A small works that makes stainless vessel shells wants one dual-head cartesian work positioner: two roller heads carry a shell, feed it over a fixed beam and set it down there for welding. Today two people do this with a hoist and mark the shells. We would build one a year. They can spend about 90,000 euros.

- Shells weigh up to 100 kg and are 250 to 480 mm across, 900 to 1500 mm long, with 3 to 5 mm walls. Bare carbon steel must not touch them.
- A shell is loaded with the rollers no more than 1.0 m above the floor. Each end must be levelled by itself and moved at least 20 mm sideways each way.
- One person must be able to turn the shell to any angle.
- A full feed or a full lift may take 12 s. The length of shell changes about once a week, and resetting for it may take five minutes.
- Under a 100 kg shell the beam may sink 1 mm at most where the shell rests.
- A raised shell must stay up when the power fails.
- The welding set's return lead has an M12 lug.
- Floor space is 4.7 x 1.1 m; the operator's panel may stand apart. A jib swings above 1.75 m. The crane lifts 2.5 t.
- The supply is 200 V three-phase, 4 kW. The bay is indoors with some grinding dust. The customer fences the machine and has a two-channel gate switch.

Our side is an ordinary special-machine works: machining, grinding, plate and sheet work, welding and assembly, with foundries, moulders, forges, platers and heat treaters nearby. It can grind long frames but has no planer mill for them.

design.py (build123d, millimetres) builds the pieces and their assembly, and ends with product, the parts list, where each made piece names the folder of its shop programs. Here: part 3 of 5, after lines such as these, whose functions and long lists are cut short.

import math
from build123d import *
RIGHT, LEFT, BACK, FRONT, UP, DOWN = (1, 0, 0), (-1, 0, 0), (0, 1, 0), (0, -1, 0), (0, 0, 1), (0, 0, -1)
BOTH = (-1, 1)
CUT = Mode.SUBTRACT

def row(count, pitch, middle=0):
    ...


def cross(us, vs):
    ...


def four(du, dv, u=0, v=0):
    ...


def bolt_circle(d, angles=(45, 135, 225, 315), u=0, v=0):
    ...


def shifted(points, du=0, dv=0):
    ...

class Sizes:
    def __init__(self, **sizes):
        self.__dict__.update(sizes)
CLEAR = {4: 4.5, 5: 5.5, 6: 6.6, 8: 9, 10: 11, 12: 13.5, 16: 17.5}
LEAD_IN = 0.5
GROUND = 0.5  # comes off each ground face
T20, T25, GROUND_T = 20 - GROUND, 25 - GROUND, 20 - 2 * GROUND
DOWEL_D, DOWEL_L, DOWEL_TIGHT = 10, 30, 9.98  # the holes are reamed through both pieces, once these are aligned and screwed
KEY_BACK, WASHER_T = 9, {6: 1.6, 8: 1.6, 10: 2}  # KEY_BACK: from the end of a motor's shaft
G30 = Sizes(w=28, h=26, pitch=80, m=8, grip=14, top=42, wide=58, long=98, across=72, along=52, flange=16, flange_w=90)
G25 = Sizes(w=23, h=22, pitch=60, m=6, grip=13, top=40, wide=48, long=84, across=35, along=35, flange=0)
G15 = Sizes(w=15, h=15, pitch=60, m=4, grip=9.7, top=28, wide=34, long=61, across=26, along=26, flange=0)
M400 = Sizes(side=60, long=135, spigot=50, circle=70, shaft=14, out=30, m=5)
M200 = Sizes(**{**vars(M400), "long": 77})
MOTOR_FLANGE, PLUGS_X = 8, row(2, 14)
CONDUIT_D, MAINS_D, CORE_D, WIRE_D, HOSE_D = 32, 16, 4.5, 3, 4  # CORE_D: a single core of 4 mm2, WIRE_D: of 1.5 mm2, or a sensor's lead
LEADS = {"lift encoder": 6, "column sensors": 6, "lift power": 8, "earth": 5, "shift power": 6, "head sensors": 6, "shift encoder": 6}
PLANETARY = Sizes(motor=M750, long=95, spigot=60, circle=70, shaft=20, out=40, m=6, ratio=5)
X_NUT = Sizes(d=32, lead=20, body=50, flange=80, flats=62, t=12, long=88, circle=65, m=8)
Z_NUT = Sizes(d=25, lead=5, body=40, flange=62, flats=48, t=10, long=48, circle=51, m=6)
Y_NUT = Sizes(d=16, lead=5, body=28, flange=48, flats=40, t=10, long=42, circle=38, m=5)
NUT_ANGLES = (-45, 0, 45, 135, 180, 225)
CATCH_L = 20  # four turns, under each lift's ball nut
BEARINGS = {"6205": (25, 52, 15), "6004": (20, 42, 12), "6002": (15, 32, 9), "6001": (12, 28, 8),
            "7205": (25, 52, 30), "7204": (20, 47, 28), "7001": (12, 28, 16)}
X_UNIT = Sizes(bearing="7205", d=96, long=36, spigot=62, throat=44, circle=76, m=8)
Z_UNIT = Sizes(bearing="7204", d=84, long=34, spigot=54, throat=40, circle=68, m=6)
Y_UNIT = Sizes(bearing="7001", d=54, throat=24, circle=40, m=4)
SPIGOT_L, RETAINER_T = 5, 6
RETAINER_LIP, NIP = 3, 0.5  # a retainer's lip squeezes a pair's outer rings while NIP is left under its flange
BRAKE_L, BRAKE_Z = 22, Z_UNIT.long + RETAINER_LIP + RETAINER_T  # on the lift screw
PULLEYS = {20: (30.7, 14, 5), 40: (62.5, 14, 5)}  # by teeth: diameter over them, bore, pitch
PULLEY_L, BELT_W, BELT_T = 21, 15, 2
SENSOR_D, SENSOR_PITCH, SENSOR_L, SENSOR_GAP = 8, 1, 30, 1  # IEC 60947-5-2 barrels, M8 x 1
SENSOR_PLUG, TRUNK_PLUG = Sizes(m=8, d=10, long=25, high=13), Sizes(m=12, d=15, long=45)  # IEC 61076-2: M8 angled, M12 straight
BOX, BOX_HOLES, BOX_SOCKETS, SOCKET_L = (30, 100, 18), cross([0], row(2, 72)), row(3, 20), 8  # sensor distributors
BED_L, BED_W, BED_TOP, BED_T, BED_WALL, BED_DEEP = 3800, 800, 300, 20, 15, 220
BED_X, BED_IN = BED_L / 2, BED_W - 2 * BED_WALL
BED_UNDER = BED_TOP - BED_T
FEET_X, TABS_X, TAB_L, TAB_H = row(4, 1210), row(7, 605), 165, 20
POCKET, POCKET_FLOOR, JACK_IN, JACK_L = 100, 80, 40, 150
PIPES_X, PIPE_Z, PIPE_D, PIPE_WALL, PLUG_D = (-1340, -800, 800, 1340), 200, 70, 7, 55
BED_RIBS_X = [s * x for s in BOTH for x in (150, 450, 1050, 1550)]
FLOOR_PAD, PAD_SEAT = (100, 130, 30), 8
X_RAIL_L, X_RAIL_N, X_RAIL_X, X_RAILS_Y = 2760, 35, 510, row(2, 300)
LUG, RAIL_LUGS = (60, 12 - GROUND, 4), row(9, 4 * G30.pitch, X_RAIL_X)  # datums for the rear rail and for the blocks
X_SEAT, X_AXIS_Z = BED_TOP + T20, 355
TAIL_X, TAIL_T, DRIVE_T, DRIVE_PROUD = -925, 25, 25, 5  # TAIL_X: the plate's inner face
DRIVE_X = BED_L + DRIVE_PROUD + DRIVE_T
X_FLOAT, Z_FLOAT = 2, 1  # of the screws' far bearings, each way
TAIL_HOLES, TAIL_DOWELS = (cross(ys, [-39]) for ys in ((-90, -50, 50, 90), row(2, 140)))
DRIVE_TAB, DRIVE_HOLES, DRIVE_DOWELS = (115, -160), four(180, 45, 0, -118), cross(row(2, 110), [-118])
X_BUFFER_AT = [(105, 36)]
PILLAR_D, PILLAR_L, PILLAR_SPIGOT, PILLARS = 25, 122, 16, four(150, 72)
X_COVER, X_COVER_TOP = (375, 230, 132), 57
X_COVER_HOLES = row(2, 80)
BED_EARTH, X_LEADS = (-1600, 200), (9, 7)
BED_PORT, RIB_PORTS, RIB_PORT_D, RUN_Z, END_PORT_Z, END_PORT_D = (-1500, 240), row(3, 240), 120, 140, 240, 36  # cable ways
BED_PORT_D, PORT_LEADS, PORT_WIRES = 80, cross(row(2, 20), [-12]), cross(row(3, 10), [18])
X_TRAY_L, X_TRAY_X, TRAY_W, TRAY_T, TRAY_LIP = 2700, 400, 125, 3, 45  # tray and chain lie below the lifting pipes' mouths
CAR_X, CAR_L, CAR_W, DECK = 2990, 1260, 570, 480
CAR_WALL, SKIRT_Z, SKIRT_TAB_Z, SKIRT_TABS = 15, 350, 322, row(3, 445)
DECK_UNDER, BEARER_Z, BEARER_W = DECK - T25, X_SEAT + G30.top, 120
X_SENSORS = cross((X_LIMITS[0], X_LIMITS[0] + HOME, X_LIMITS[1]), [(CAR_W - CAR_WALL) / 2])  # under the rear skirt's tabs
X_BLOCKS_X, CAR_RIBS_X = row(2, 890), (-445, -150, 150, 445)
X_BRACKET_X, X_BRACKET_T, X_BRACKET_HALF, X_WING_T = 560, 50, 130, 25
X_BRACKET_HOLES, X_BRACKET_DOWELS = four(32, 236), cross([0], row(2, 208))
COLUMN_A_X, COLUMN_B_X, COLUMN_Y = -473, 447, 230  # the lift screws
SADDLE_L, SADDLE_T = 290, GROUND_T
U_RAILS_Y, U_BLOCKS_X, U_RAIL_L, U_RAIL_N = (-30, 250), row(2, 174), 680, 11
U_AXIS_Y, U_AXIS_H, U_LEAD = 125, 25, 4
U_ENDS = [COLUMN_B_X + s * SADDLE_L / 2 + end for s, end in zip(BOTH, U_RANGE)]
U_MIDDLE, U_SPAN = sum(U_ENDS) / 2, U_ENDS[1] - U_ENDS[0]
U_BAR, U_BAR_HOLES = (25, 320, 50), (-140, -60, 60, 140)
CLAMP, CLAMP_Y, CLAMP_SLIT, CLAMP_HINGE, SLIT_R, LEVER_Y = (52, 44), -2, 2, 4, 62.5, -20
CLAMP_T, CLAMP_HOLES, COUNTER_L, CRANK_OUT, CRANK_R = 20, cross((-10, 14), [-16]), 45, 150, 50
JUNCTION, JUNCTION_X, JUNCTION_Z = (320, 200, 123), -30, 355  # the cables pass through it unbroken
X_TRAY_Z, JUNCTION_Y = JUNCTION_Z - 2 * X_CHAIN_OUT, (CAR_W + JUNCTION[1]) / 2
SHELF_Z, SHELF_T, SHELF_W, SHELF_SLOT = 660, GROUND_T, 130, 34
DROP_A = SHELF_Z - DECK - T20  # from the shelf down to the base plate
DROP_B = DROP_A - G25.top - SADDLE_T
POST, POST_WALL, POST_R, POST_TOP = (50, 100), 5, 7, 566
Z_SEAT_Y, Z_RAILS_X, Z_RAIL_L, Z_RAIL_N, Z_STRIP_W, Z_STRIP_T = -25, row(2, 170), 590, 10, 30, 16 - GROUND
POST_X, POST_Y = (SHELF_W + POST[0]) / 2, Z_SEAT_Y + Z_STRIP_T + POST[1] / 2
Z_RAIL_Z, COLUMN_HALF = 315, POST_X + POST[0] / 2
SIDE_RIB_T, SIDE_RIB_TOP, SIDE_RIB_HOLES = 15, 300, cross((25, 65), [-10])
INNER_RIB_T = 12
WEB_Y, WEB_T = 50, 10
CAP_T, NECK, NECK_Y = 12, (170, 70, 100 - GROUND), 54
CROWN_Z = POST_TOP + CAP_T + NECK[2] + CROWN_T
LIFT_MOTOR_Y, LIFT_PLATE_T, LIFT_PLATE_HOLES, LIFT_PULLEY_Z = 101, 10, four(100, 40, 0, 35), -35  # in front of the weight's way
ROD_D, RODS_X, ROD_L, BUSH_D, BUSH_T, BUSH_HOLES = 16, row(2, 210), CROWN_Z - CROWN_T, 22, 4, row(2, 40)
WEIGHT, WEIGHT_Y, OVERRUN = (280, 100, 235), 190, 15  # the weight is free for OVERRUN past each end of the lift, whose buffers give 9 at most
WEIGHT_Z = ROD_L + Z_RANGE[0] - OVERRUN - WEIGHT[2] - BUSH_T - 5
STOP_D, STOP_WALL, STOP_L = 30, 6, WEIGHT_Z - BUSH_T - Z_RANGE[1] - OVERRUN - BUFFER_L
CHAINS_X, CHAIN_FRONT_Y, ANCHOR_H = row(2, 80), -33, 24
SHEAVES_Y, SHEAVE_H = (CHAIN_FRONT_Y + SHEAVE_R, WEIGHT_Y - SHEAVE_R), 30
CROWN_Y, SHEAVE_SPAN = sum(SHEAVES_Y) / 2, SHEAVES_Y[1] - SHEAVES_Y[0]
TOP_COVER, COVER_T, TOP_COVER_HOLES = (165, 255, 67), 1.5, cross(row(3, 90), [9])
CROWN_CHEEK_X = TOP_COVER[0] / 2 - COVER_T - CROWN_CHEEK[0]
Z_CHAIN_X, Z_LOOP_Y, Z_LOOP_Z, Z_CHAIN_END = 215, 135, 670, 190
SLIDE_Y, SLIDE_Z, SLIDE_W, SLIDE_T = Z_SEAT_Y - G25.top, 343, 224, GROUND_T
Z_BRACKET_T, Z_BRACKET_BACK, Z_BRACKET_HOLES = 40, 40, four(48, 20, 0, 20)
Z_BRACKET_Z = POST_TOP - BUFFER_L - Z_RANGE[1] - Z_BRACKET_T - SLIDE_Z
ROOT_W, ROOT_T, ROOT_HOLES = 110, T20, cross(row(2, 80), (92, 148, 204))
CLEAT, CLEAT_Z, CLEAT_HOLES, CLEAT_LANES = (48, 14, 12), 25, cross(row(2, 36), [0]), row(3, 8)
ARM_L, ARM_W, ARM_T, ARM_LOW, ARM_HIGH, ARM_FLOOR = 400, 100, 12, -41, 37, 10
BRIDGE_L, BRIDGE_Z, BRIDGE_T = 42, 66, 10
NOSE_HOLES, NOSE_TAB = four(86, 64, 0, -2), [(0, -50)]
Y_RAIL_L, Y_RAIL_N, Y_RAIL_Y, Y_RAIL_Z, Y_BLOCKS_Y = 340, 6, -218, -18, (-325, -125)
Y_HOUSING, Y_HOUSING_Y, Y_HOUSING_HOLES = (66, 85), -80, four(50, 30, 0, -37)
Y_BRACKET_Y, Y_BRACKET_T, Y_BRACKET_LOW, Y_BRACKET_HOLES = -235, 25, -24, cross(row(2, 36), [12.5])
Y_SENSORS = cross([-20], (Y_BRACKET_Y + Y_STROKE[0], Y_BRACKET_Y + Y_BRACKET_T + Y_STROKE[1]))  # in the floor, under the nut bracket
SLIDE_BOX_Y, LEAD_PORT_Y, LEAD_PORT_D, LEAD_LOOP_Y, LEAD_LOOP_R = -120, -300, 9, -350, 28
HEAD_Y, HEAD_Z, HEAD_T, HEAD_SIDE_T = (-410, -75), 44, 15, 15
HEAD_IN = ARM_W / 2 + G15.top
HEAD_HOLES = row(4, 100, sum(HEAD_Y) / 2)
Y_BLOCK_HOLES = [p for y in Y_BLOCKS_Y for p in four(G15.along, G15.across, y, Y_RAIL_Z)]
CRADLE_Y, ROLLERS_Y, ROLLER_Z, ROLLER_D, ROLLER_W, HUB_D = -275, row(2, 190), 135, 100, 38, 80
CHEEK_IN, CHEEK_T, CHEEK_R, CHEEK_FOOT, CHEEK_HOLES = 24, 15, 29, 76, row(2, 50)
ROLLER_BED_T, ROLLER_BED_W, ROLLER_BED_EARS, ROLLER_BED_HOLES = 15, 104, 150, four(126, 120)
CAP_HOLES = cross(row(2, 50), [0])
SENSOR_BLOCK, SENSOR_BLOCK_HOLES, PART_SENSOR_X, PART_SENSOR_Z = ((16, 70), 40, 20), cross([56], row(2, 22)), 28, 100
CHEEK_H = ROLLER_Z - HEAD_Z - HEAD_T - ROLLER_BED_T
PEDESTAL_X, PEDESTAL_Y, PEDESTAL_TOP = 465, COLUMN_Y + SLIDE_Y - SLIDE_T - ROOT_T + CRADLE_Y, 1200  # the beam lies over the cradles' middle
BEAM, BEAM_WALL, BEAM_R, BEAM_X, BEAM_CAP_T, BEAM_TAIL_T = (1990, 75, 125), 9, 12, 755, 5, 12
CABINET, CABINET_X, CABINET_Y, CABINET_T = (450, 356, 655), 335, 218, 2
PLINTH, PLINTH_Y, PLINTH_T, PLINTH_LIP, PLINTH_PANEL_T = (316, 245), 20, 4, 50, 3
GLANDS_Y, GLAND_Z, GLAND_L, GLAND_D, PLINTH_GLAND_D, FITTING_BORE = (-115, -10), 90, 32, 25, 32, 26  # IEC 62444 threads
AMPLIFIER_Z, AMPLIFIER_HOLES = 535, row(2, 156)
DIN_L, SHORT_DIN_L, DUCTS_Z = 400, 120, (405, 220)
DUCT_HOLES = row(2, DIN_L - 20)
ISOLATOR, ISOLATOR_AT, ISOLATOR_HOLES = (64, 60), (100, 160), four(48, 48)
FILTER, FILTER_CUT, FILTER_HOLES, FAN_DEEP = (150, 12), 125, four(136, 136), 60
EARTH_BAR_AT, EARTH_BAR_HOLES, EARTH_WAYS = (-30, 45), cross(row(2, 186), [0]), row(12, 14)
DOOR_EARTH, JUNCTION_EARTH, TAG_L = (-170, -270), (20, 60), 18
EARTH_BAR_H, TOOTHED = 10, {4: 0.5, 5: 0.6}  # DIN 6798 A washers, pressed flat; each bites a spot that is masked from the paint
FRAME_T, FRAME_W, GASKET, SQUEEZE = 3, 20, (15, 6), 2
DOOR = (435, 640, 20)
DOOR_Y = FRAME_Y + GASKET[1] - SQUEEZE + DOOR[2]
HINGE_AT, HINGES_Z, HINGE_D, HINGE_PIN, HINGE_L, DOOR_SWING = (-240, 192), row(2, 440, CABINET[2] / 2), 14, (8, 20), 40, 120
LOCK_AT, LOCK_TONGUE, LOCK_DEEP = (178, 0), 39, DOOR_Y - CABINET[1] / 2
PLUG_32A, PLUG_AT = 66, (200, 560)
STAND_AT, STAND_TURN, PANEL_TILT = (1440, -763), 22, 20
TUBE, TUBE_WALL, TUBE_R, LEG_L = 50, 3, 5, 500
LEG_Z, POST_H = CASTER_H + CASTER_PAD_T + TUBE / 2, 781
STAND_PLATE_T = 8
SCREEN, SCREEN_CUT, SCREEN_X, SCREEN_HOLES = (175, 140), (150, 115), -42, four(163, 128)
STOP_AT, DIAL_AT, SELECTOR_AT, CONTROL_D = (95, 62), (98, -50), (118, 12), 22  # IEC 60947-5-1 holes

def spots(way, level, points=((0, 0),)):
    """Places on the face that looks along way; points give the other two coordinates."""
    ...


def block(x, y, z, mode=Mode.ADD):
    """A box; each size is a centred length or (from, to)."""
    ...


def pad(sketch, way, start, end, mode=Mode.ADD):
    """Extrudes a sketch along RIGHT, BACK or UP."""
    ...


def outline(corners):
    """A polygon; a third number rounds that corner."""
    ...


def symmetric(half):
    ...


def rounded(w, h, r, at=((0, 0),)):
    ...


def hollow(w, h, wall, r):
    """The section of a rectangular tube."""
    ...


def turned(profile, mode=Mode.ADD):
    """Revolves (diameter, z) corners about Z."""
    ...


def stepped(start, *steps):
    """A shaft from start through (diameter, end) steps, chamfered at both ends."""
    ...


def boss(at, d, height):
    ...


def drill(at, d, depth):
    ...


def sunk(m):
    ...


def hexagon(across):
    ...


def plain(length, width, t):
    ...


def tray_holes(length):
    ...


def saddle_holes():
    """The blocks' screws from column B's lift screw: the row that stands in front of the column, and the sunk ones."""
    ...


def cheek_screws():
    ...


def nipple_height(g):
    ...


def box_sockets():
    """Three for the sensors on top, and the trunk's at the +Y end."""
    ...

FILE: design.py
def make_sensor_plug():
    p = SENSOR_PLUG
    with BuildPart() as piece:
        stepped(2 - SOCKET_L, (p.m, 0), (p.d, p.high + p.d / 2))
        boss(spots(RIGHT, 0, [(0, p.high)]), p.d - 2, p.long)
    return piece.part


def make_trunk_plug():
    with BuildPart() as piece:
        stepped(2 - SOCKET_L, (TRUNK_PLUG.m, 0), (TRUNK_PLUG.d, TRUNK_PLUG.long - 10), (10, TRUNK_PLUG.long))
    return piece.part


def make_cable_cleat():
    length, width, height = CLEAT
    with BuildPart() as piece:
        block(length, width, (0, height))
        drill(spots(BACK, width / 2, cross(CLEAT_LANES, [height / 2])), LEADS["shift power"] + 0.2, width)
        drill(spots(DOWN, 0, CLEAT_HOLES), CLEAR[4], height)
    return piece.part


def grommet(w, h, r):
    """Lines a slot in 2 sheet that lies under z = 0."""
    with BuildPart() as piece:
        pad(rounded(w, h, r), UP, -2, 0)
        for z in (-3.5, 0):
            pad(rounded(w + 3, h + 3, r + 1.5), UP, z, z + 1.5)
        pad(rounded(w - 6, h - 6, r - 3), UP, -4, 2, CUT)
    return piece.part


def gland(d, bore):
    with BuildPart() as piece:
        turned([(0, -12), (d, -12), (d, 8), (d + 8, 8), (d + 8, GLAND_L, 6), (0, GLAND_L)])
        pad(hexagon(d + 9), UP, 0, 8)
        drill(spots(UP, GLAND_L), bore, GLAND_L + 12)
    return piece.part


def amplifier(width, depth):
    with BuildPart() as piece:
        block(width, 168, (0, 4))
        block(width, 140, (4, depth))
        for y in row(4, 32):
            block(width - 20, row(2, 24, y), (depth, depth + 12))
        drill(spots(UP, 4, cross([0], AMPLIFIER_HOLES)), CLEAR[4], 4)
    return piece.part


def top_hat(length):
    """EN 60715 rail, 35 x 7.5."""
    with BuildPart() as piece:
        pad(symmetric([(13.5, 0), (13.5, 6.5), (17.5, 6.5), (17.5, 7.5), (12.5, 7.5), (12.5, 1)]), RIGHT, -length / 2, length / 2)
        drill(spots(UP, 1, cross(row(2, length - 20), [0])), CLEAR[4], 1)
    return piece.part


def rail_device(width, height, depth, modules=1):
    """Clips on an EN 60715 rail that stands on z = 0."""
    with BuildPart() as piece:
        block(width, height, (4, 0.8 * depth))
        for x in row(modules, width / modules):
            block(row(2, width / modules - 2, x), 0.6 * height, (0.8 * depth, depth))
        pad(symmetric([(15, 0), (15, 6.5), (17.5, 6.5), (17.5, 7.5)]), RIGHT, -width, width, CUT)
    return piece.part


def make_isolator():
    """Lies behind the wall, z = 0, with its knob through it."""
    side, depth = ISOLATOR
    with BuildPart() as piece:
        block(side, side, (-depth, 0))
        boss(spots(UP, 0), 38, 12)
        pad(rounded(10, 36, 3), UP, 12, 30)
        drill(spots(UP, 0, ISOLATOR_HOLES), 4, 10)
    return piece.part


def air_filter(depth):
    """A louvred holder on the wall z = 0."""
    side, t = FILTER
    pad(rounded(side, side, 5), UP, 0, t)
    pad(hollow(FILTER_CUT - 1, FILTER_CUT - 1, 3, 6), UP, -depth, 0)
    pad(rounded(FILTER_CUT - 11, 7, 2, cross([0], row(10, 11.5))), UP, 0, t, CUT)
    drill(spots(UP, t, FILTER_HOLES), CLEAR[4], t)


def make_fan():
    with BuildPart() as piece:
        air_filter(FAN_DEEP)
        boss(spots(UP, -FAN_DEEP), 42, 25)
        for size in ((FILTER_CUT - 3, 5), (5, FILTER_CUT - 3)):
            block(*size, (-FAN_DEEP, 3 - FAN_DEEP))
    return piece.part


def make_exit_filter():
    with BuildPart() as piece:
        air_filter(DOOR[2] - 2)
    return piece.part


def make_door_gasket():
    with BuildPart() as piece:
        for s, mode in ((1, Mode.ADD), (-1, CUT)):
            pad(rounded(*(side - CABINET_T + s * GASKET[0] for side in DOOR[:2]), 2), UP, 0, GASKET[1], mode)
    return piece.part


def make_hinge_pin_leaf():
    """It is welded to the left wall; the lug ends the door's swing."""
    r, wall = HINGE_D / 2, -CABINET[0] / 2 - HINGE_AT[0]
    with BuildPart() as piece:
        stepped(-HINGE_L, (HINGE_D, 0), HINGE_PIN)
        pad(outline([(-4, 0), (4, 0), (4, -18), (wall, -18), (wall, -42), (-4, -42)]), UP, -HINGE_L, 0)
        with Locations(Rot(0, 0, DOOR_SWING)):
            block((0, 16), (0, r + 6), (-HINGE_L, -1))
            block((r + 1, 16), (r, r + 6), (-1, HINGE_PIN[1] - 2))
    return piece.part


def make_hinge_socket_leaf():
    with BuildPart() as piece:
        boss(spots(UP, 0), HINGE_D, HINGE_L)
        block((0, -DOOR[0] / 2 - HINGE_AT[0]), (-3, HINGE_D / 2), (0, HINGE_L))
        drill(spots(DOWN, 0), HINGE_PIN[0] + 0.1, HINGE_PIN[1] + 2)
    return piece.part


def make_lock_housing():
    """The door's outer face is z = 0; the knob's key turns a quarter in the collar."""
    with BuildSketch(mode=Mode.PRIVATE) as quarter:
        Circle(12.5)
        with Locations((-2, -2)):
            Rectangle(15, 15, align=Align.MIN, mode=Mode.INTERSECT)
    with BuildPart() as piece:
        stepped(-6, (30, 0), (CONTROL_D, LOCK_DEEP - 0.1))
        drill(spots(DOWN, -6), 12.1, LOCK_DEEP + 6)
        pad(quarter.sketch, UP, -6, -3, CUT)
    return piece.part


def make_lock_knob():
    with BuildPart() as piece:
        stepped(-10, (28, -6), (12, LOCK_DEEP))
        pad(rounded(36, 8, 3), UP, -26, -9)
        block((0, 12), 4, (-6, -3.5))
        block(8, 8, (LOCK_DEEP, LOCK_DEEP + 2.8))
        drill(spots(UP, LOCK_DEEP + 3), 5, 12)
    return piece.part


def make_lock_tongue():
    with BuildPart() as piece:
        pad(rounded(LOCK_TONGUE + 9, 18, 5, [((LOCK_TONGUE - 9) / 2, 0)]), UP, LOCK_DEEP, LOCK_DEEP + 3)
        block(8.1, 8.1, (LOCK_DEEP, LOCK_DEEP + 3), CUT)
        for s in BOTH:  # ramps draw the door onto its gasket
            pad(outline([(2 * s, LOCK_DEEP), (9 * s, LOCK_DEEP), (9 * s, LOCK_DEEP + SQUEEZE + LEAD_IN)]), RIGHT, CONTROL_D / 2, LOCK_TONGUE, CUT)
    return piece.part


def make_earth_bar():
    with BuildPart() as piece:
        block(200, 10, (0, EARTH_BAR_H))
        drill(spots(UP, EARTH_BAR_H, EARTH_BAR_HOLES), CLEAR[4], EARTH_BAR_H)
    return piece.part


def make_earth_tag():
    with BuildPart() as piece:
        boss(spots(UP, 0), 11, 1)
        block((0, TAG_L), 6, (0, 1))
        block((9, TAG_L), 6, (0, 6))
        drill(spots(UP, 1), 5.3, 1)
    return piece.part


def cable_bush(port, *holes):
    """Each hole is (place, diameter of its cable)."""
    with BuildPart() as piece:
        stepped(-20, (port + 1.4, 0), (port + 8, 3))
        for place, d in holes:
            drill(spots(UP, 3, [place]), d + 0.2, 23)
    return piece.part


def make_cable_bush():
    return cable_bush(END_PORT_D, *zip(cross(PLUGS_X, [0]), X_LEADS))


def make_port_bush():
    return cable_bush(BED_PORT_D, *zip(PORT_LEADS, X_LEADS), *((place, WIRE_D) for place in PORT_WIRES))


def make_wiring_duct():
    with BuildPart() as piece:
        pad(symmetric([(20, 0), (20, 50), (18, 50), (18, 2)]), RIGHT, -DIN_L / 2, DIN_L / 2)
        pad(rounded(8, 60, 2, cross(row(15, 25), [45])), BACK, -20, 20, CUT)
        drill(spots(UP, 2, cross(DUCT_HOLES, [0])), CLEAR[4], 2)
    return piece.part


def make_touch_panel():
    with BuildPart() as piece:
        pad(rounded(*SCREEN, 4), UP, 0, 7)
        pad(rounded(SCREEN_CUT[0] - 1, SCREEN_CUT[1] - 1, 3), UP, -45, 0)
        block(130, 98, (5, 7), CUT)
        drill(spots(DOWN, 0, SCREEN_HOLES), 4, 6)
    return piece.part


def make_mains_plug():
    """IEC 60309, 32 A, three poles and earth; the cable enters at z = 0."""
    with BuildPart() as piece:
        turned([(0, 0), (34, 0), (38, 25), (PLUG_32A, 55), (PLUG_32A, 110), (57, 110), (57, 155), (0, 155)])
        drill(spots(UP, 155), 50, 45)
        boss(spots(UP, 110, bolt_circle(25)), 6, 42)
    return piece.part


def make_touch_glass():
    return plain(130, 98, 1)


def control(*head):
    """A device for a 22 hole; head is its outline above the panel."""
    with BuildPart() as piece:
        turned([(0, -48), (20, -48), (20, -14), (CONTROL_D, -14), (CONTROL_D, 0), *head, (0, head[-1][1])])
    return piece.part


def make_stop_button():
    return control((30, 0), (30, 10), (18, 10), (18, 18), (32, 18), (32, 30, 6))


def make_pulse_dial():
    body = control((72, 0), (72, 8), (58, 16), (50, 16), (48, 30))
    with BuildPart() as piece:
        add(body)
        boss(spots(UP, 30, [(-10, 12)]), 11, 20)
    return piece.part


def make_selector():
    body = control((30, 0), (30, 10), (24, 12))
    with BuildPart() as piece:
        add(body)
        pad(rounded(8, 22, 3), UP, 12, 26)
    return piece.part


def make_service_port():
    with BuildPart() as piece:
        block(74, 28, (-11, 0))
        boss(spots(UP, 0), 22, 10)
        drill(spots(UP, 10), 16, 6)
        drill(spots(UP, 0, cross(row(2, 60), [0])), 4, 11)
    return piece.part


def make_panel_terminals():
    with BuildPart() as piece:
        block(86, 48, (-26, 0))
        drill(spots(UP, 0, four(72, 36)), 4, 11)
    return piece.part


# ================================================================ fitting: places, bodies, joins and order
places, bodies, joins, order, key = {}, {"bed": []}, [], [], {}
HERE = Location()
# Screws on the moving bodies, set screws and buffer studs take medium threadlocker


class Bench:
    """A group that is built aside. Places are given in its frame; its copies move with its body unless another is named."""

    def __init__(self, name, body, frame=HERE):
        self.name, self.body, self.frame, self.steps = name, body, frame, []

    def turn(self, way):
        return [round(v, 5) for v in (self.frame * Pos(*way)).position - self.frame.position]

    def copies(self, piece, at, body=None):
        names = []
        for place in at if isinstance(at, list) else [at]:
            places.setdefault(piece, []).append(self.frame * place)
            names.append(f"{piece}-{len(places[piece])}")
        bodies.setdefault(body or self.body, []).extend(names)
        return names

    def step(self, names, way, travel):
        how = {"in_place": way} if isinstance(way, str) else {"from": self.turn(way), "travel": travel}
        self.steps.append({"put": list(names), **(how if self.steps else {})})

    def put(self, piece, at=HERE, way=UP, travel=100, body=None, **joined):
        names = self.copies(piece, at, body)
        self.step(names, way, travel)
        for how, others in joined.items():
            join(names, others, how)
        return names

    def unit(self, way, travel, *parts):
        """The parts of one bought unit, each (piece, place, body)."""
        names = [self.copies(*part)[0] for part in parts]
        self.step(names, way, travel)
        return names

    def screws(self, m, length, way, level, points=((0, 0),), head="Cap", body=None, washers=False):
        if washers:
            self.put(f"Washer M{m}", spots(way, level, points), way, 20, body)
            level += sum(way) * WASHER_T[m]
        return self.put(f"{head} screw M{m}x{length}", spots(way, level, points), way, length + 1, body)

    def dowels(self, way, joint, points, into):
        return self.put("Dowel", spots(way, joint - sum(way) * DOWEL_L / 2, points), way, 2 * DOWEL_L, press=into)

    def set_screw(self, hub, radius, z, body):
        place = hub * spots(RIGHT, radius + 6, [(0, z)])[0]
        return self.put("Set screw", place, tuple(Plane(place).z_dir), 30, body)

    def key(self, d, place, body):
        self.put(f"Key {d}", place, tuple(Plane(place).y_dir), 20, body)

    def pulley(self, teeth, hub, body):
        name, = self.put(f"Pulley {teeth}", hub, tuple(Plane(hub).z_dir), body=body)
        self.set_screw(hub, PULLEYS[teeth][1] / 2, PULLEY_L / 2, body)
        return name

    def bearing(self, size, at, way, travel, still, turning):
        return self.unit(way, travel, (f"Outer ring {size}", at, still), (f"Inner ring {size}", at, turning))

    def reached_from(self, way, travel):
        """Adds a second move to the last step's way out."""
        last = self.steps[-1]
        first = last.pop("travel")
        last["path"] = [[v * first for v in last.pop("from")], [v * travel for v in self.turn(way)]]

    def fit(self, group, *path):
        """Brings in a finished group; path is its way out, as moves (way, length)."""
        order.append({"group": group.name, "steps": group.steps})
        moves = [[v * length for v in self.turn(way)] for way, length in path]
        self.steps.append({"put": ["@" + group.name], **({"path": moves} if moves else {})})


def join(names, others, how):
    joins.extend([a, b, how] for a in names for b in others)


def pair(names, others, how):
    joins.extend([a, b, how] for a, b in zip(names, others))


def at(x=0, y=0, z=0):
    """One place for each combination of the coordinates."""
    each = [v if isinstance(v, (list, tuple)) else [v] for v in (x, y, z)]
    return [Pos(a, b, c) for a in each[0] for b in each[1] for c in each[2]]


def facing(way, x=0, y=0, z=0):
    return Pos(x, y, z) * spots(way, 0)[0]


ABOUT, OVER = Rot(0, 0, 180), Rot(180, 0, 0)
BED = Pos(BED_X, 0, 0)
X_DRIVE = Pos(DRIVE_X, 0, X_AXIS_Z)
CARRIAGE = Pos(CAR_X, 0, 0)
JUNCTION_AT = CARRIAGE * Pos(JUNCTION_X, JUNCTION_Y, JUNCTION_Z)
COLUMN = {"A": CARRIAGE * Pos(COLUMN_A_X, COLUMN_Y, SHELF_Z), "B": CARRIAGE * Pos(COLUMN_B_X, COLUMN_Y, SHELF_Z)}
CARRIER = {"A": "carriage", "B": "saddle"}
CHAIN_SIDE = {"A": 1, "B": -1}
LIFT_LOOP = {c: Plane((side * Z_CHAIN_X, Z_LOOP_Y, Z_LOOP_Z), UP, FRONT).location for c, side in CHAIN_SIDE.items()}
SLIDE = Pos(0, SLIDE_Y, SLIDE_Z)
ARM = SLIDE * Pos(0, -SLIDE_T - ROOT_T, 0)
PEDESTAL_AT = Pos(PEDESTAL_X, PEDESTAL_Y, 0)
BEAM_AT = PEDESTAL_AT * Pos(BEAM_X, 0, PEDESTAL_TOP + T20 + BEAM[2] / 2)
CABINET_AT = Pos(CABINET_X, CABINET_Y, BED_TOP + PLINTH[1])
DOOR_AT = CABINET_AT * facing(FRONT, 0, DOOR_Y, CABINET[2] / 2)
JUNCTION_STUD = spots(FRONT, JUNCTION[1] / 2 - 2, [JUNCTION_EARTH])[0] * ABOUT
STAND = Pos(*STAND_AT) * Rot(0, 0, STAND_TURN)
PANEL_ON_STAND = Pos(0, 0, LEG_Z + TUBE / 2 + POST_H) * Rot(PANEL_TILT, 0, 0) * Pos(0, 0, STAND_PLATE_T)

def fit_bed():
    b = Bench("bed frame", "bed", BED)
    middle, jack_y = BED_UNDER - BED_DEEP / 2, BED_IN / 2 - JACK_IN
    top = b.put("Bed top", at(z=BED_UNDER))
    front = b.put("Bed front", at(0, -(BED_IN + BED_WALL) / 2, BED_UNDER), DOWN, weld=top)
    ribs = b.put("Bed rib", at(BED_RIBS_X, 0, middle), DOWN, 260, weld=top + front)
    pipes = b.put("Lifting pipe", spots(BACK, 0, cross(PIPES_X, [PIPE_Z])), DOWN, 260, weld=front)
    back = b.put("Bed back", at(0, (BED_IN + BED_WALL) / 2, BED_UNDER), BACK, weld=top + ribs + pipes)
    for side, wall in ((HERE, front), (ABOUT, back)):
        stations = [Pos(x, 0, 0) * side for x in FEET_X]
        pockets = b.put("Foot pocket", [s * facing(FRONT, 0, POCKET - BED_IN / 2, (BED_UNDER + POCKET_FLOOR) / 2) for s in stations], DOWN, 260, weld=wall + top)
        feet = b.put("Foot plate", [s * Pos(0, -jack_y, POCKET_FLOOR) for s in stations], DOWN, weld=wall)
        pair(feet, pockets, "weld")
    b.put("Bed tail end", at((BED_T - BED_L) / 2, 0, middle), LEFT, weld=top + front + back)
    key["drive end"] = b.put("Bed drive end", at(BED_L / 2 + DRIVE_PROUD, 0, middle), RIGHT, weld=top + front + back)

    # The frame is stress-relieved and straightened to 1.5 first. Strips and pad are then shimmed to one plane within 0.2 and stitch-welded,
    # which bows the bed by 0.15, so that they clean up within GROUND. The shims aren't drawn
    s = Bench("bed weldment", "bed", BED)
    s.fit(b)
    _, master = (s.put(piece, at(X_RAIL_X, y, BED_TOP), weld=top) for piece, y in zip(("X rail strip", "X master strip"), X_RAILS_Y))
    s.put("Datum lug", at(RAIL_LUGS, X_RAILS_Y[1] + G30.w / 2, X_SEAT + GROUND), weld=master)
    key["pad"] = s.put("Pedestal pad", at(PEDESTAL_X - BED_X, PEDESTAL_Y, BED_TOP), weld=top)
    key["tail block"] = s.put("Tail block", at(TAIL_X - TAIL_T, 0, BED_TOP), weld=top)

    g = Bench("bed with rails", "bed", BED)
    g.fit(s)
    for way, wall in ((FRONT, front), (BACK, back)):
        g.put("Jack nut", at(FEET_X, way[1] * jack_y, POCKET_FLOOR), way)
        g.put("Hole plug", spots(way, way[1] * (BED_W / 2 - 5), cross(PIPES_X, [PIPE_Z])), way, 30, press=wall)
    jacks = g.put("Jack screw", at(FEET_X, (-jack_y, jack_y), FLOOR_PAD[2] - PAD_SEAT), DOWN, JACK_L)
    pair(jacks, g.put("Floor pad", at(FEET_X, (-jack_y, jack_y)), DOWN, 30), "rests")
    g.put("Port bush", at(*BED_PORT, BED_TOP), press=top)
    g.put("Lock washer M5", at(*BED_EARTH, BED_TOP))
    g.put("Earth tag", at(*BED_EARTH, BED_TOP + TOOTHED[5]))
    g.screws(5, 10, UP, BED_TOP + TOOTHED[5] + 1, [BED_EARTH])
    # the rear rail is pushed against its lugs; the front one is tightened screw by screw behind the carriage as that is run along
    g.put("X rail", at(X_RAIL_X, X_RAILS_Y, X_SEAT))
    g.screws(8, 25, UP, X_SEAT + G30.grip, cross(row(X_RAIL_N, G30.pitch, X_RAIL_X), X_RAILS_Y))
    g.put("Sensor", spots(UP, SKIRT_TAB_Z - SENSOR_GAP, X_SENSORS))
    g.put("Sensor nut", spots(UP, BED_TOP, X_SENSORS))
    key["tail plate"] = g.put("Tail plate", at(TAIL_X, 0, X_AXIS_Z))
    g.screws(10, 40, RIGHT, TAIL_X, shifted(TAIL_HOLES, 0, X_AXIS_Z), washers=True)
    key["tail bearing"] = g.bearing("6205", facing(LEFT, TAIL_X - RETAINER_LIP - X_FLOAT, 0, X_AXIS_Z), RIGHT, 30, "bed", "x screw")
    g.put("X retainer", facing(RIGHT, TAIL_X, 0, X_AXIS_Z), RIGHT)
    g.screws(8, 20, RIGHT, TAIL_X + RETAINER_T, bolt_circle(X_UNIT.circle, v=X_AXIS_Z))
    g.put("X buffer", spots(RIGHT, TAIL_X, shifted(X_BUFFER_AT, 0, X_AXIS_Z)), RIGHT, 30)
    g.put("X chain tray", Pos(X_TRAY_X, (BED_W + TRAY_W) / 2, X_TRAY_Z) * OVER, BACK)
    g.screws(6, 12, BACK, BED_W / 2 + TRAY_T, [(X_TRAY_X + x, X_TRAY_Z - 30) for x in tray_holes(X_TRAY_L)])
    return g


def fit_carriage():
    b = Bench("carriage frame", "carriage", CARRIAGE)
    deck = key["A seat"] = b.put("Deck", at(z=DECK))
    ribs = b.put("Carriage rib", at(CAR_RIBS_X, 0, DECK_UNDER), DOWN, weld=deck)
    ribs += b.put("Carriage end", at(row(2, CAR_L - CAR_WALL), 0, DECK_UNDER), DOWN, 120, weld=deck)
    b.put("Front skirt", at(0, (CAR_WALL - CAR_W) / 2, DECK_UNDER), FRONT, weld=deck + ribs)
    b.put("Rear skirt", at(0, (CAR_W - CAR_WALL) / 2, DECK_UNDER), BACK, weld=deck + ribs)

    # The frame is stress-relieved and its deck pressed flat within 0.3; the bearers are then levelled to it and stitch-welded
    s = Bench("carriage weldment", "carriage", CARRIAGE)
    s.fit(b)
    seats = [turn * Pos(0, X_RAILS_Y[1], BEARER_Z) for turn in (ABOUT, HERE)]
    bearers = s.put("Bearer", seats, DOWN, weld=ribs)
    for bearer, place in zip(bearers, seats):
        s.put("Datum lug", [place * p for p in at(X_BLOCKS_X, G30.flange_w / 2, -GROUND - LUG[2])], DOWN, weld=[bearer])

    g = Bench("carriage on blocks", "carriage", CARRIAGE)
    g.fit(s)
    for x, turn, way in zip(X_BLOCKS_X, (ABOUT, HERE), (LEFT, RIGHT)):
        g.put("X block", [p * turn for p in at(x, X_RAILS_Y, X_SEAT)], DOWN)
        g.put("Grease tube", spots(way, x + way[0] * G30.long / 2, cross(X_RAILS_Y, [X_SEAT + nipple_height(G30)])), way, 160)
    g.screws(8, 30, DOWN, BEARER_Z - G30.flange, [p for x, y in cross(X_BLOCKS_X, X_RAILS_Y) for p in four(G30.along, G30.across, x, y)])
    bracket = g.put("X nut bracket", at(X_BRACKET_X, 0, X_AXIS_Z), DOWN, 150)
    g.screws(8, 40, DOWN, BEARER_Z - X_WING_T, shifted(X_BRACKET_HOLES, X_BRACKET_X))
    for bearer, place in zip(bearers, shifted(X_BRACKET_DOWELS, X_BRACKET_X)):
        g.dowels(DOWN, BEARER_Z, [place], bracket + [bearer])
    return g


def fit_geared_motor(g, name, gear, place, output, fast):
    """Gearhead and servo; place is the output face."""
    back, rear = tuple(-Plane(place).z_dir), place * Pos(0, 0, -gear.long)
    _, inlet, outlet = g.unit(back, 60, (f"{name} gearhead", place), (f"{name} gear input", place, fast), (f"{name} gear output", place * ABOUT, output))
    case, shaft = g.unit(back, 60, (f"{name} motor", rear), (f"{name} rotor", rear, fast))
    join([inlet], [shaft], "clamp")
    m = gear.motor.m
    g.put(f"Cap screw M{m}x{MOTOR_FLANGE + 2 * m}", [rear * p for p in spots(DOWN, -MOTOR_FLANGE, bolt_circle(gear.motor.circle))], back, gear.motor.long + 20)
    return Sizes(motor=[case, shaft], gear=[inlet, outlet])


def fit_x_drive(g):
    g.frame = X_DRIVE
    flange = CAR_X + X_BRACKET_X + X_BRACKET_T / 2 - DRIVE_X
    screw, ball = g.unit(RIGHT, 2900, ("X ball screw", facing(RIGHT), "x screw"), ("X ball nut", facing(RIGHT, flange), "carriage"))
    join(key["tail bearing"][1:], [screw], "press")
    g.screws(8, 25, RIGHT, flange + X_NUT.t, bolt_circle(X_NUT.circle, NUT_ANGLES), body="carriage")
    plate = g.put("Drive plate", HERE, RIGHT, 130)
    g.screws(12, 40, RIGHT, 0, DRIVE_HOLES)
    g.put("X buffer", spots(LEFT, -DRIVE_T, X_BUFFER_AT), LEFT, 25)
    g.put("Cable bush", facing(RIGHT, z=END_PORT_Z - X_AXIS_Z), RIGHT, press=plate)
    g.put("X bearing housing", facing(RIGHT), RIGHT)
    g.bearing("7205", facing(LEFT, X_UNIT.long), RIGHT, 100, "bed", "x screw")
    g.put("X locknut", facing(RIGHT, X_UNIT.long), RIGHT, body="x screw")
    g.put("X retainer", facing(RIGHT, X_UNIT.long + RETAINER_LIP), RIGHT)
    g.screws(8, 60, RIGHT, X_UNIT.long + RETAINER_LIP + RETAINER_T, bolt_circle(X_UNIT.circle))
    # with the carriage run to its end, each plate settles on the nut's line; it is then tightened and dowelled
    g.dowels(RIGHT, -DRIVE_T, DRIVE_DOWELS, plate + key["drive end"])
    g.dowels(RIGHT, BED_X + TAIL_X - TAIL_T - DRIVE_X, TAIL_DOWELS, key["tail plate"] + key["tail block"])
    link = g.put("X coupling", facing(RIGHT, 56), RIGHT, body="x screw", clamp=[screw])
    g.put("Pillar", spots(RIGHT, 0, PILLARS), RIGHT, 130, press=plate)
    m = Bench("x motor set", "bed", X_DRIVE)
    m.put("Gearhead plate", at(PILLAR_L))
    key["x"] = fit_geared_motor(m, "X", PLANETARY, facing(LEFT, PILLAR_L + 15), "x screw", "x rotor")
    key["x"].screw = [screw, ball]
    m.screws(6, 25, LEFT, PILLAR_L, bolt_circle(PLANETARY.circle))
    g.fit(m, (RIGHT, 60))
    join(link, key["x"].gear[1:], "clamp")
    g.screws(10, 150, RIGHT, PILLAR_L + 15, PILLARS)
    g.put("X motor cover", Pos(X_COVER[0] / 2 + 1, 0, X_COVER_TOP) * OVER, UP, 170)
    for way in (FRONT, BACK):
        g.screws(4, 8, way, way[1] * X_COVER[1] / 2, cross([PILLAR_L + 7.5], X_COVER_HOLES), "Button")


def fit_spacing_slide(g):
    g.frame = CARRIAGE * Pos(0, 0, DECK)
    left, right = (Pos(x, U_AXIS_Y, U_AXIS_H) for x in U_ENDS)
    top = G25.top + SADDLE_T
    g.put("Spacing rail", at(U_MIDDLE, U_RAILS_Y))
    g.screws(6, 25, UP, G25.grip, cross(row(U_RAIL_N, G25.pitch, U_MIDDLE), U_RAILS_Y))
    for x, turn in zip(U_BLOCKS_X, (ABOUT, HERE)):
        g.put("Spacing block", [p * turn for p in at(COLUMN_B_X + x, U_RAILS_Y)], RIGHT, 300, "saddle")
    s = Bench("spacing screw set", "carriage", g.frame)
    screw, _ = s.unit(UP, 0, ("Spacing screw", left * facing(RIGHT) * ABOUT, "crank"), ("Spacing nut", at(COLUMN_B_X, U_AXIS_Y, U_AXIS_H), "saddle"))
    for end, way in ((left * ABOUT, LEFT), (right, RIGHT)):
        rings = s.bearing("6002", end * facing(RIGHT), way, 180, "carriage", "crank")
        join(rings[1:], [screw], "press")
        s.put("End bar", end, way, 180)
    g.fit(s, (UP, 100))
    g.screws(8, 65, UP, U_BAR[2], shifted(cross(row(2, U_SPAN + U_BAR[0]), U_BAR_HOLES), U_MIDDLE, U_AXIS_Y))
    key["B seat"] = g.put("Saddle", at(COLUMN_B_X, COLUMN_Y, top), body="saddle")
    proud, hidden = (shifted(holes, COLUMN_B_X, COLUMN_Y) for holes in saddle_holes())
    g.screws(6, 25, UP, top, proud, body="saddle")
    g.screws(6, 20, UP, top - sunk(6), hidden, body="saddle")
    g.frame = g.frame * right
    clamp = g.put("Shaft clamp", at(U_BAR[0]), RIGHT, 150)
    collar = facing(RIGHT, U_BAR[0] + CLAMP_T) * ABOUT
    g.unit(RIGHT, 130, ("Counter", at(U_BAR[0] + CLAMP_T)), ("Counter hub", collar, "crank"))
    g.set_screw(collar, 7, COUNTER_L + 6, "crank")
    g.screws(5, 60, RIGHT, U_BAR[0] + CLAMP_T + 30, CLAMP_HOLES)
    g.put("Clamp lever", at(U_BAR[0] + CLAMP_T / 2, LEVER_Y, CLAMP[1] / 2))
    hub = facing(RIGHT, CRANK_OUT) * ABOUT
    g.key(14, hub, "crank")
    g.put("Crank", hub, RIGHT, 40, "crank")
    g.set_screw(hub, 7, 0, "crank")
    key["clamp"] = clamp + [screw]


def weld_column(c):
    drop = DROP_A if c == "A" else DROP_B
    b = Bench(f"column weldment {c}", CARRIER[c], COLUMN[c])
    base = key[f"{c} base"] = b.put("Column base", at(z=-drop))
    posts = b.put(f"Post {c}", at((-POST_X, POST_X), POST_Y), weld=base)
    inner = b.put(f"Inner rib {c}", at(row(2, SHELF_W - INNER_RIB_T)), FRONT, 300, weld=base)
    shelf = b.put("Shelf", HERE, BACK, 220, weld=posts + inner)
    web = b.put("Column web", at(0, WEB_Y), UP, 650, weld=posts + shelf)
    pair(b.put("Lift rail strip", at(Z_RAILS_X, Z_SEAT_Y, Z_RAIL_Z), FRONT), posts, "weld")
    for way, side in zip((LEFT, RIGHT), posts):
        b.put(f"Side rib {c}", at(way[0] * (COLUMN_HALF + SIDE_RIB_T / 2)), way, weld=base + [side])
    cap = b.put("Column cap", at(z=POST_TOP), weld=posts + web)
    b.put("Column neck", at(0, NECK_Y, POST_TOP + CAP_T), weld=cap)
    return b


def fit_anchors(g, where, body):
    """Each is screwed in until both chains pull alike, and locked."""
    names = []
    for place in where:
        a = Bench(f"{g.name} anchor {len(names) + 1}", body, g.frame * place)
        names += a.put("Chain anchor")
        a.put("Nut M8", HERE, DOWN, 25)
        g.fit(a, (UP, 30))
    return names


def fit_lift_screw(c, k):
    turning, slide, nut_z = f"lift screw {c}", f"slide {c}", SLIDE_Z + Z_BRACKET_Z
    s = Bench(f"lift screw set {c}", CARRIER[c], COLUMN[c])
    *k.lift_screw, _ = s.unit(UP, 0, ("Lift ball screw", HERE, turning), ("Lift ball nut", facing(DOWN, z=nut_z), slide),
                              ("Lift catch nut", facing(DOWN, z=nut_z - Z_NUT.t), slide))
    k.bracket, = s.put("Lift nut bracket", at(0, SLIDE_Y, nut_z), UP, 200, slide)
    s.screws(6, 40, DOWN, nut_z - Z_NUT.t - CATCH_L, bolt_circle(Z_NUT.circle, NUT_ANGLES), body=slide)
    k.anchors = fit_anchors(s, at(CHAINS_X, CHAIN_FRONT_Y, nut_z + Z_BRACKET_T), slide)
    s.key(20, Pos(0, 0, BRAKE_Z + BRAKE_L / 2), turning)
    s.unit(DOWN, 130, ("Screw brake", at(z=BRAKE_Z)), ("Screw brake hub", at(z=BRAKE_Z), turning))
    s.put("Lift retainer", at(z=Z_UNIT.long + RETAINER_LIP), DOWN, 120)
    s.bearing("7204", facing(DOWN, z=Z_UNIT.long), DOWN, 120, CARRIER[c], turning)
    s.put("Lift bearing housing", HERE, DOWN, 120)
    s.put("Lift spacer", at(z=-22), DOWN, body=turning)
    s.put("Lift locknut", facing(DOWN, z=-22), DOWN, body=turning)
    s.key(14, Pos(0, 0, LIFT_PULLEY_Z - PULLEY_L / 2), turning)
    k.big = s.pulley(40, facing(DOWN, z=LIFT_PULLEY_Z) * ABOUT, turning)
    return s


def fit_lift_motor(c, k):
    m = Bench(f"lift motor set {c}", CARRIER[c], COLUMN[c] * Pos(0, LIFT_MOTOR_Y, 0) * Rot(0, 0, 90))
    fast, flange = f"lift rotor {c}", facing(DOWN, z=-SHELF_T)
    k.lift_motor = m.unit(UP, 0, ("Lift motor", flange), ("Lift rotor", flange, fast))
    m.key(14, flange * Pos(0, 0, M400.out - KEY_BACK), fast)
    k.small = m.pulley(20, facing(DOWN, z=LIFT_PULLEY_Z), fast)
    return m


def fit_counterweight(c, k):
    w = Bench(f"counterweight set {c}", f"weight {c}", COLUMN[c] * Pos(0, WEIGHT_Y, WEIGHT_Z))
    w.put("Counterweight")
    for way, level in ((UP, WEIGHT[2]), (DOWN, 0)):
        w.put("Rod bush", spots(way, level, cross(RODS_X, [0])), way)
        w.screws(5, 12, way, level + BUSH_T * way[2], cross(RODS_X, BUSH_HOLES))
    k.weight_anchors = fit_anchors(w, at(CHAINS_X, 0, WEIGHT[2]), w.body)
    rods = w.put("Guide rod", at(RODS_X, 0, -WEIGHT_Z), UP, 420, CARRIER[c])
    pair(w.put("Weight buffer", at(RODS_X, 0, STOP_L - WEIGHT_Z), DOWN, body=CARRIER[c]), rods, "press")
    w.put("Weight stop", at(RODS_X, 0, -WEIGHT_Z), DOWN, body=CARRIER[c])
    return w


def fit_sheaves(c):
    s = Bench(f"sheave set {c}", CARRIER[c], COLUMN[c] * Pos(0, 0, CROWN_Z))
    s.put("Sheave cheek", Pos(-CROWN_CHEEK_X, CROWN_Y, 0) * ABOUT)
    for y, end in zip(SHEAVES_Y, ("front", "rear")):
        turning = f"{end} sheaves {c}"
        axis = Pos(0, y, SHEAVE_H)
        a = Bench(f"{end} sheave shaft {c}", turning, s.frame)
        shaft = a.put("Sheave shaft", axis * facing(RIGHT))
        for way, x in zip((LEFT, RIGHT), CHAINS_X):
            a.put("Sheave", axis * facing(way, x), way)
            a.set_screw(axis * facing(way, x), 8, 16, turning)
            join(a.bearing("6001", axis * facing(way, way[0] * CROWN_CHEEK_X), way, 30, CARRIER[c], turning)[1:], shaft, "press")
        s.fit(a, (RIGHT, 40))
    s.put("Sheave cheek", at(CROWN_CHEEK_X, CROWN_Y), RIGHT)
    return s


def fit_shift_drive(c, k):
    turning, head, front = f"shift screw {c}", f"head {c}", Y_HOUSING_Y - Y_HOUSING[1] + RETAINER_LIP - NIP
    d = Bench(f"shift drive {c}", f"slide {c}", COLUMN[c] * ARM)
    d.put("Shift housing", at(0, Y_HOUSING_Y))
    d.bearing("7001", facing(BACK, 0, front), FRONT, 30, d.body, turning)
    d.put("Small retainer", facing(FRONT, 0, front - RETAINER_LIP), FRONT)
    d.screws(4, 16, FRONT, front - RETAINER_LIP - RETAINER_T, bolt_circle(Y_UNIT.circle))
    s = Bench(f"shift screw set {c}", head, d.frame)
    k.shift_screw = s.unit(UP, 0, ("Shift ball screw", facing(FRONT, 0, front), turning), ("Shift ball nut", facing(FRONT, 0, Y_BRACKET_Y)))
    k.ears, = s.put("Shift nut bracket", at(0, Y_BRACKET_Y), BACK, 140)
    s.screws(5, 20, FRONT, Y_BRACKET_Y - Y_NUT.t, bolt_circle(Y_NUT.circle, NUT_ANGLES))
    d.fit(s, (FRONT, 80))
    d.put("Shift locknut", facing(BACK, 0, front + BEARINGS["7001"][2]), BACK, body=turning)
    link = d.put("Shift coupling", facing(BACK, 0, Y_HOUSING_Y - 48), BACK, body=turning, clamp=k.shift_screw[:1])
    flange = facing(FRONT, 0, Y_HOUSING_Y) * ABOUT
    k.shift_motor = d.unit(BACK, 50, ("Shift motor", flange), ("Shift rotor", flange, turning))
    join(link, k.shift_motor[1:], "clamp")
    d.screws(5, 16, BACK, Y_HOUSING_Y + MOTOR_FLANGE, bolt_circle(M200.circle))
    return d


def fit_cradle(c, k):
    g = Bench(f"cradle {c}", f"head {c}", COLUMN[c] * ARM * Pos(0, CRADLE_Y, HEAD_Z + HEAD_T))
    k.cradle, = g.put("Roller bed")
    k.tyres = []
    for y, end in zip(ROLLERS_Y, ("front", "rear")):
        r = Bench(f"{end} roller set {c}", f"{end} roller {c}", g.frame * Pos(0, y, ROLLER_BED_T + CHEEK_H))
        shaft = r.put("Idle shaft", facing(RIGHT))
        r.key(25, facing(RIGHT), r.body)
        hub = r.put("Roller hub", facing(RIGHT) * Rot(0, 0, 90), LEFT, press=shaft)
        k.tyres += r.put("Tyre", facing(RIGHT), LEFT, glue=hub)
        for way, turn in ((LEFT, ABOUT), (RIGHT, HERE)):
            join(r.bearing("6004", facing(way, way[0] * CHEEK_IN), way, 60, g.body, r.body)[1:], shaft, "press")
            r.put("Roller cheek", turn * Pos(CHEEK_IN, 0, 0), way, body=g.body)
            r.put("Bearing cap", facing(way, way[0] * (CHEEK_IN + CHEEK_T)), way, body=g.body)
            r.screws(4, 8, way, way[0] * (CHEEK_IN + CHEEK_T + COVER_T), CAP_HOLES, "Button", g.body)
        g.fit(r, (UP, 60))
    g.screws(6, 20, DOWN, sunk(6), cheek_screws())
    top = ROLLER_BED_T + SENSOR_BLOCK[2]
    g.put("Sensor block", at(z=ROLLER_BED_T))
    g.screws(6, 30, UP, top, SENSOR_BLOCK_HOLES)
    g.put("Part sensor", at(PART_SENSOR_X, 0, PART_SENSOR_Z - HEAD_Z - HEAD_T))
    g.put("Sensor nut", at(PART_SENSOR_X, 0, top))
    return g


def fit_box(g, piece, place, turns=(ABOUT, ABOUT, ABOUT)):
    """A sensor distributor with its plugs."""
    sockets, trunk = box_sockets()
    out = tuple(Plane(place).z_dir)
    g.put(piece, place, out)
    g.put("Cap screw M4x25", [place * p for p in spots(UP, BOX[2], BOX_HOLES)], out, 26)
    g.put("Sensor plug", [place * p * turn for p, turn in zip(sockets, turns)], out, 30)
    g.put("Trunk plug", place * trunk[0], tuple(Plane(place).y_dir), 20)


def fit_arm(c, k):
    slide, head, frame = f"slide {c}", f"head {c}", COLUMN[c] * ARM
    b = Bench(f"arm weldment {c}", slide, frame)
    root = b.put("Root plate")
    cheeks = [b.put(f"Arm {hand} cheek", at(way[0] * ARM_W / 2), way, weld=root)[0] for hand, way in (("left", LEFT), ("right", RIGHT))]
    floor = b.put("Arm floor", at(z=ARM_LOW), DOWN, weld=cheeks)
    b.put("Arm nose", at(0, -ARM_L), FRONT, weld=cheeks + floor)
    bridge = b.put("Arm bridge", at(0, -BRIDGE_L / 2, BRIDGE_Z), FRONT, weld=cheeks + root)
    b.put("Arm rib", Pos(0, 0, BRIDGE_Z + BRIDGE_T) * Rot(0, 0, -90), FRONT, weld=bridge + root)
    k.cheek = cheeks[0]

    g = Bench(f"arm with head {c}", slide, frame)
    g.fit(b)
    g.fit(fit_shift_drive(c, k), (UP, 15), (FRONT, 50), (UP, 100))
    g.screws(6, 16, DOWN, ARM_LOW, shifted(Y_HOUSING_HOLES, 0, Y_HOUSING_Y))
    g.put("Sensor", spots(UP, Y_BRACKET_LOW - SENSOR_GAP, Y_SENSORS), DOWN)
    g.put("Sensor nut", spots(DOWN, ARM_LOW, Y_SENSORS), DOWN)
    fit_box(g, "Slide box", facing(DOWN, 0, SLIDE_BOX_Y, ARM_LOW) * ABOUT, (HERE, HERE, ABOUT))
    g.put("Nose cover", at(0, -ARM_L - ARM_T), FRONT)
    g.screws(4, 8, FRONT, -ARM_L - ARM_T - 2, NOSE_HOLES, "Button")
    g.screws(6, 12, FRONT, -ARM_L - ARM_T, NOSE_TAB)
    for way, side in ((LEFT, "Head left side"), (RIGHT, "Head side")):
        s = way[0]
        g.put("Shift rail", facing(way, s * ARM_W / 2, Y_RAIL_Y, Y_RAIL_Z), way)
        g.screws(4, 20, way, s * (ARM_W / 2 + G15.grip), cross(row(Y_RAIL_N, G15.pitch, Y_RAIL_Y), [Y_RAIL_Z]))
        for y, turn in zip(reversed(Y_BLOCKS_Y), (HERE, ABOUT)):
            g.put("Shift block", facing(way, s * ARM_W / 2, y, Y_RAIL_Z) * turn, FRONT, 340, head)
        g.put(side, at(s * HEAD_IN), way, body=head)
        g.screws(4, 16, way, s * (HEAD_IN + HEAD_SIDE_T - sunk(4)), Y_BLOCK_HOLES, body=head)
    g.body, top = head, HEAD_Z + HEAD_T
    g.put("Head top", at(z=top))
    g.screws(5, 25, UP, top, cross(row(2, 2 * HEAD_IN + HEAD_SIDE_T), HEAD_HOLES))
    g.screws(6, 20, UP, top - sunk(6), shifted(Y_BRACKET_HOLES, 0, Y_BRACKET_Y))
    g.fit(fit_cradle(c, k), (UP, 100))
    g.screws(8, 30, UP, top + ROLLER_BED_T, shifted(ROLLER_BED_HOLES, 0, CRADLE_Y), washers=True)
    return g
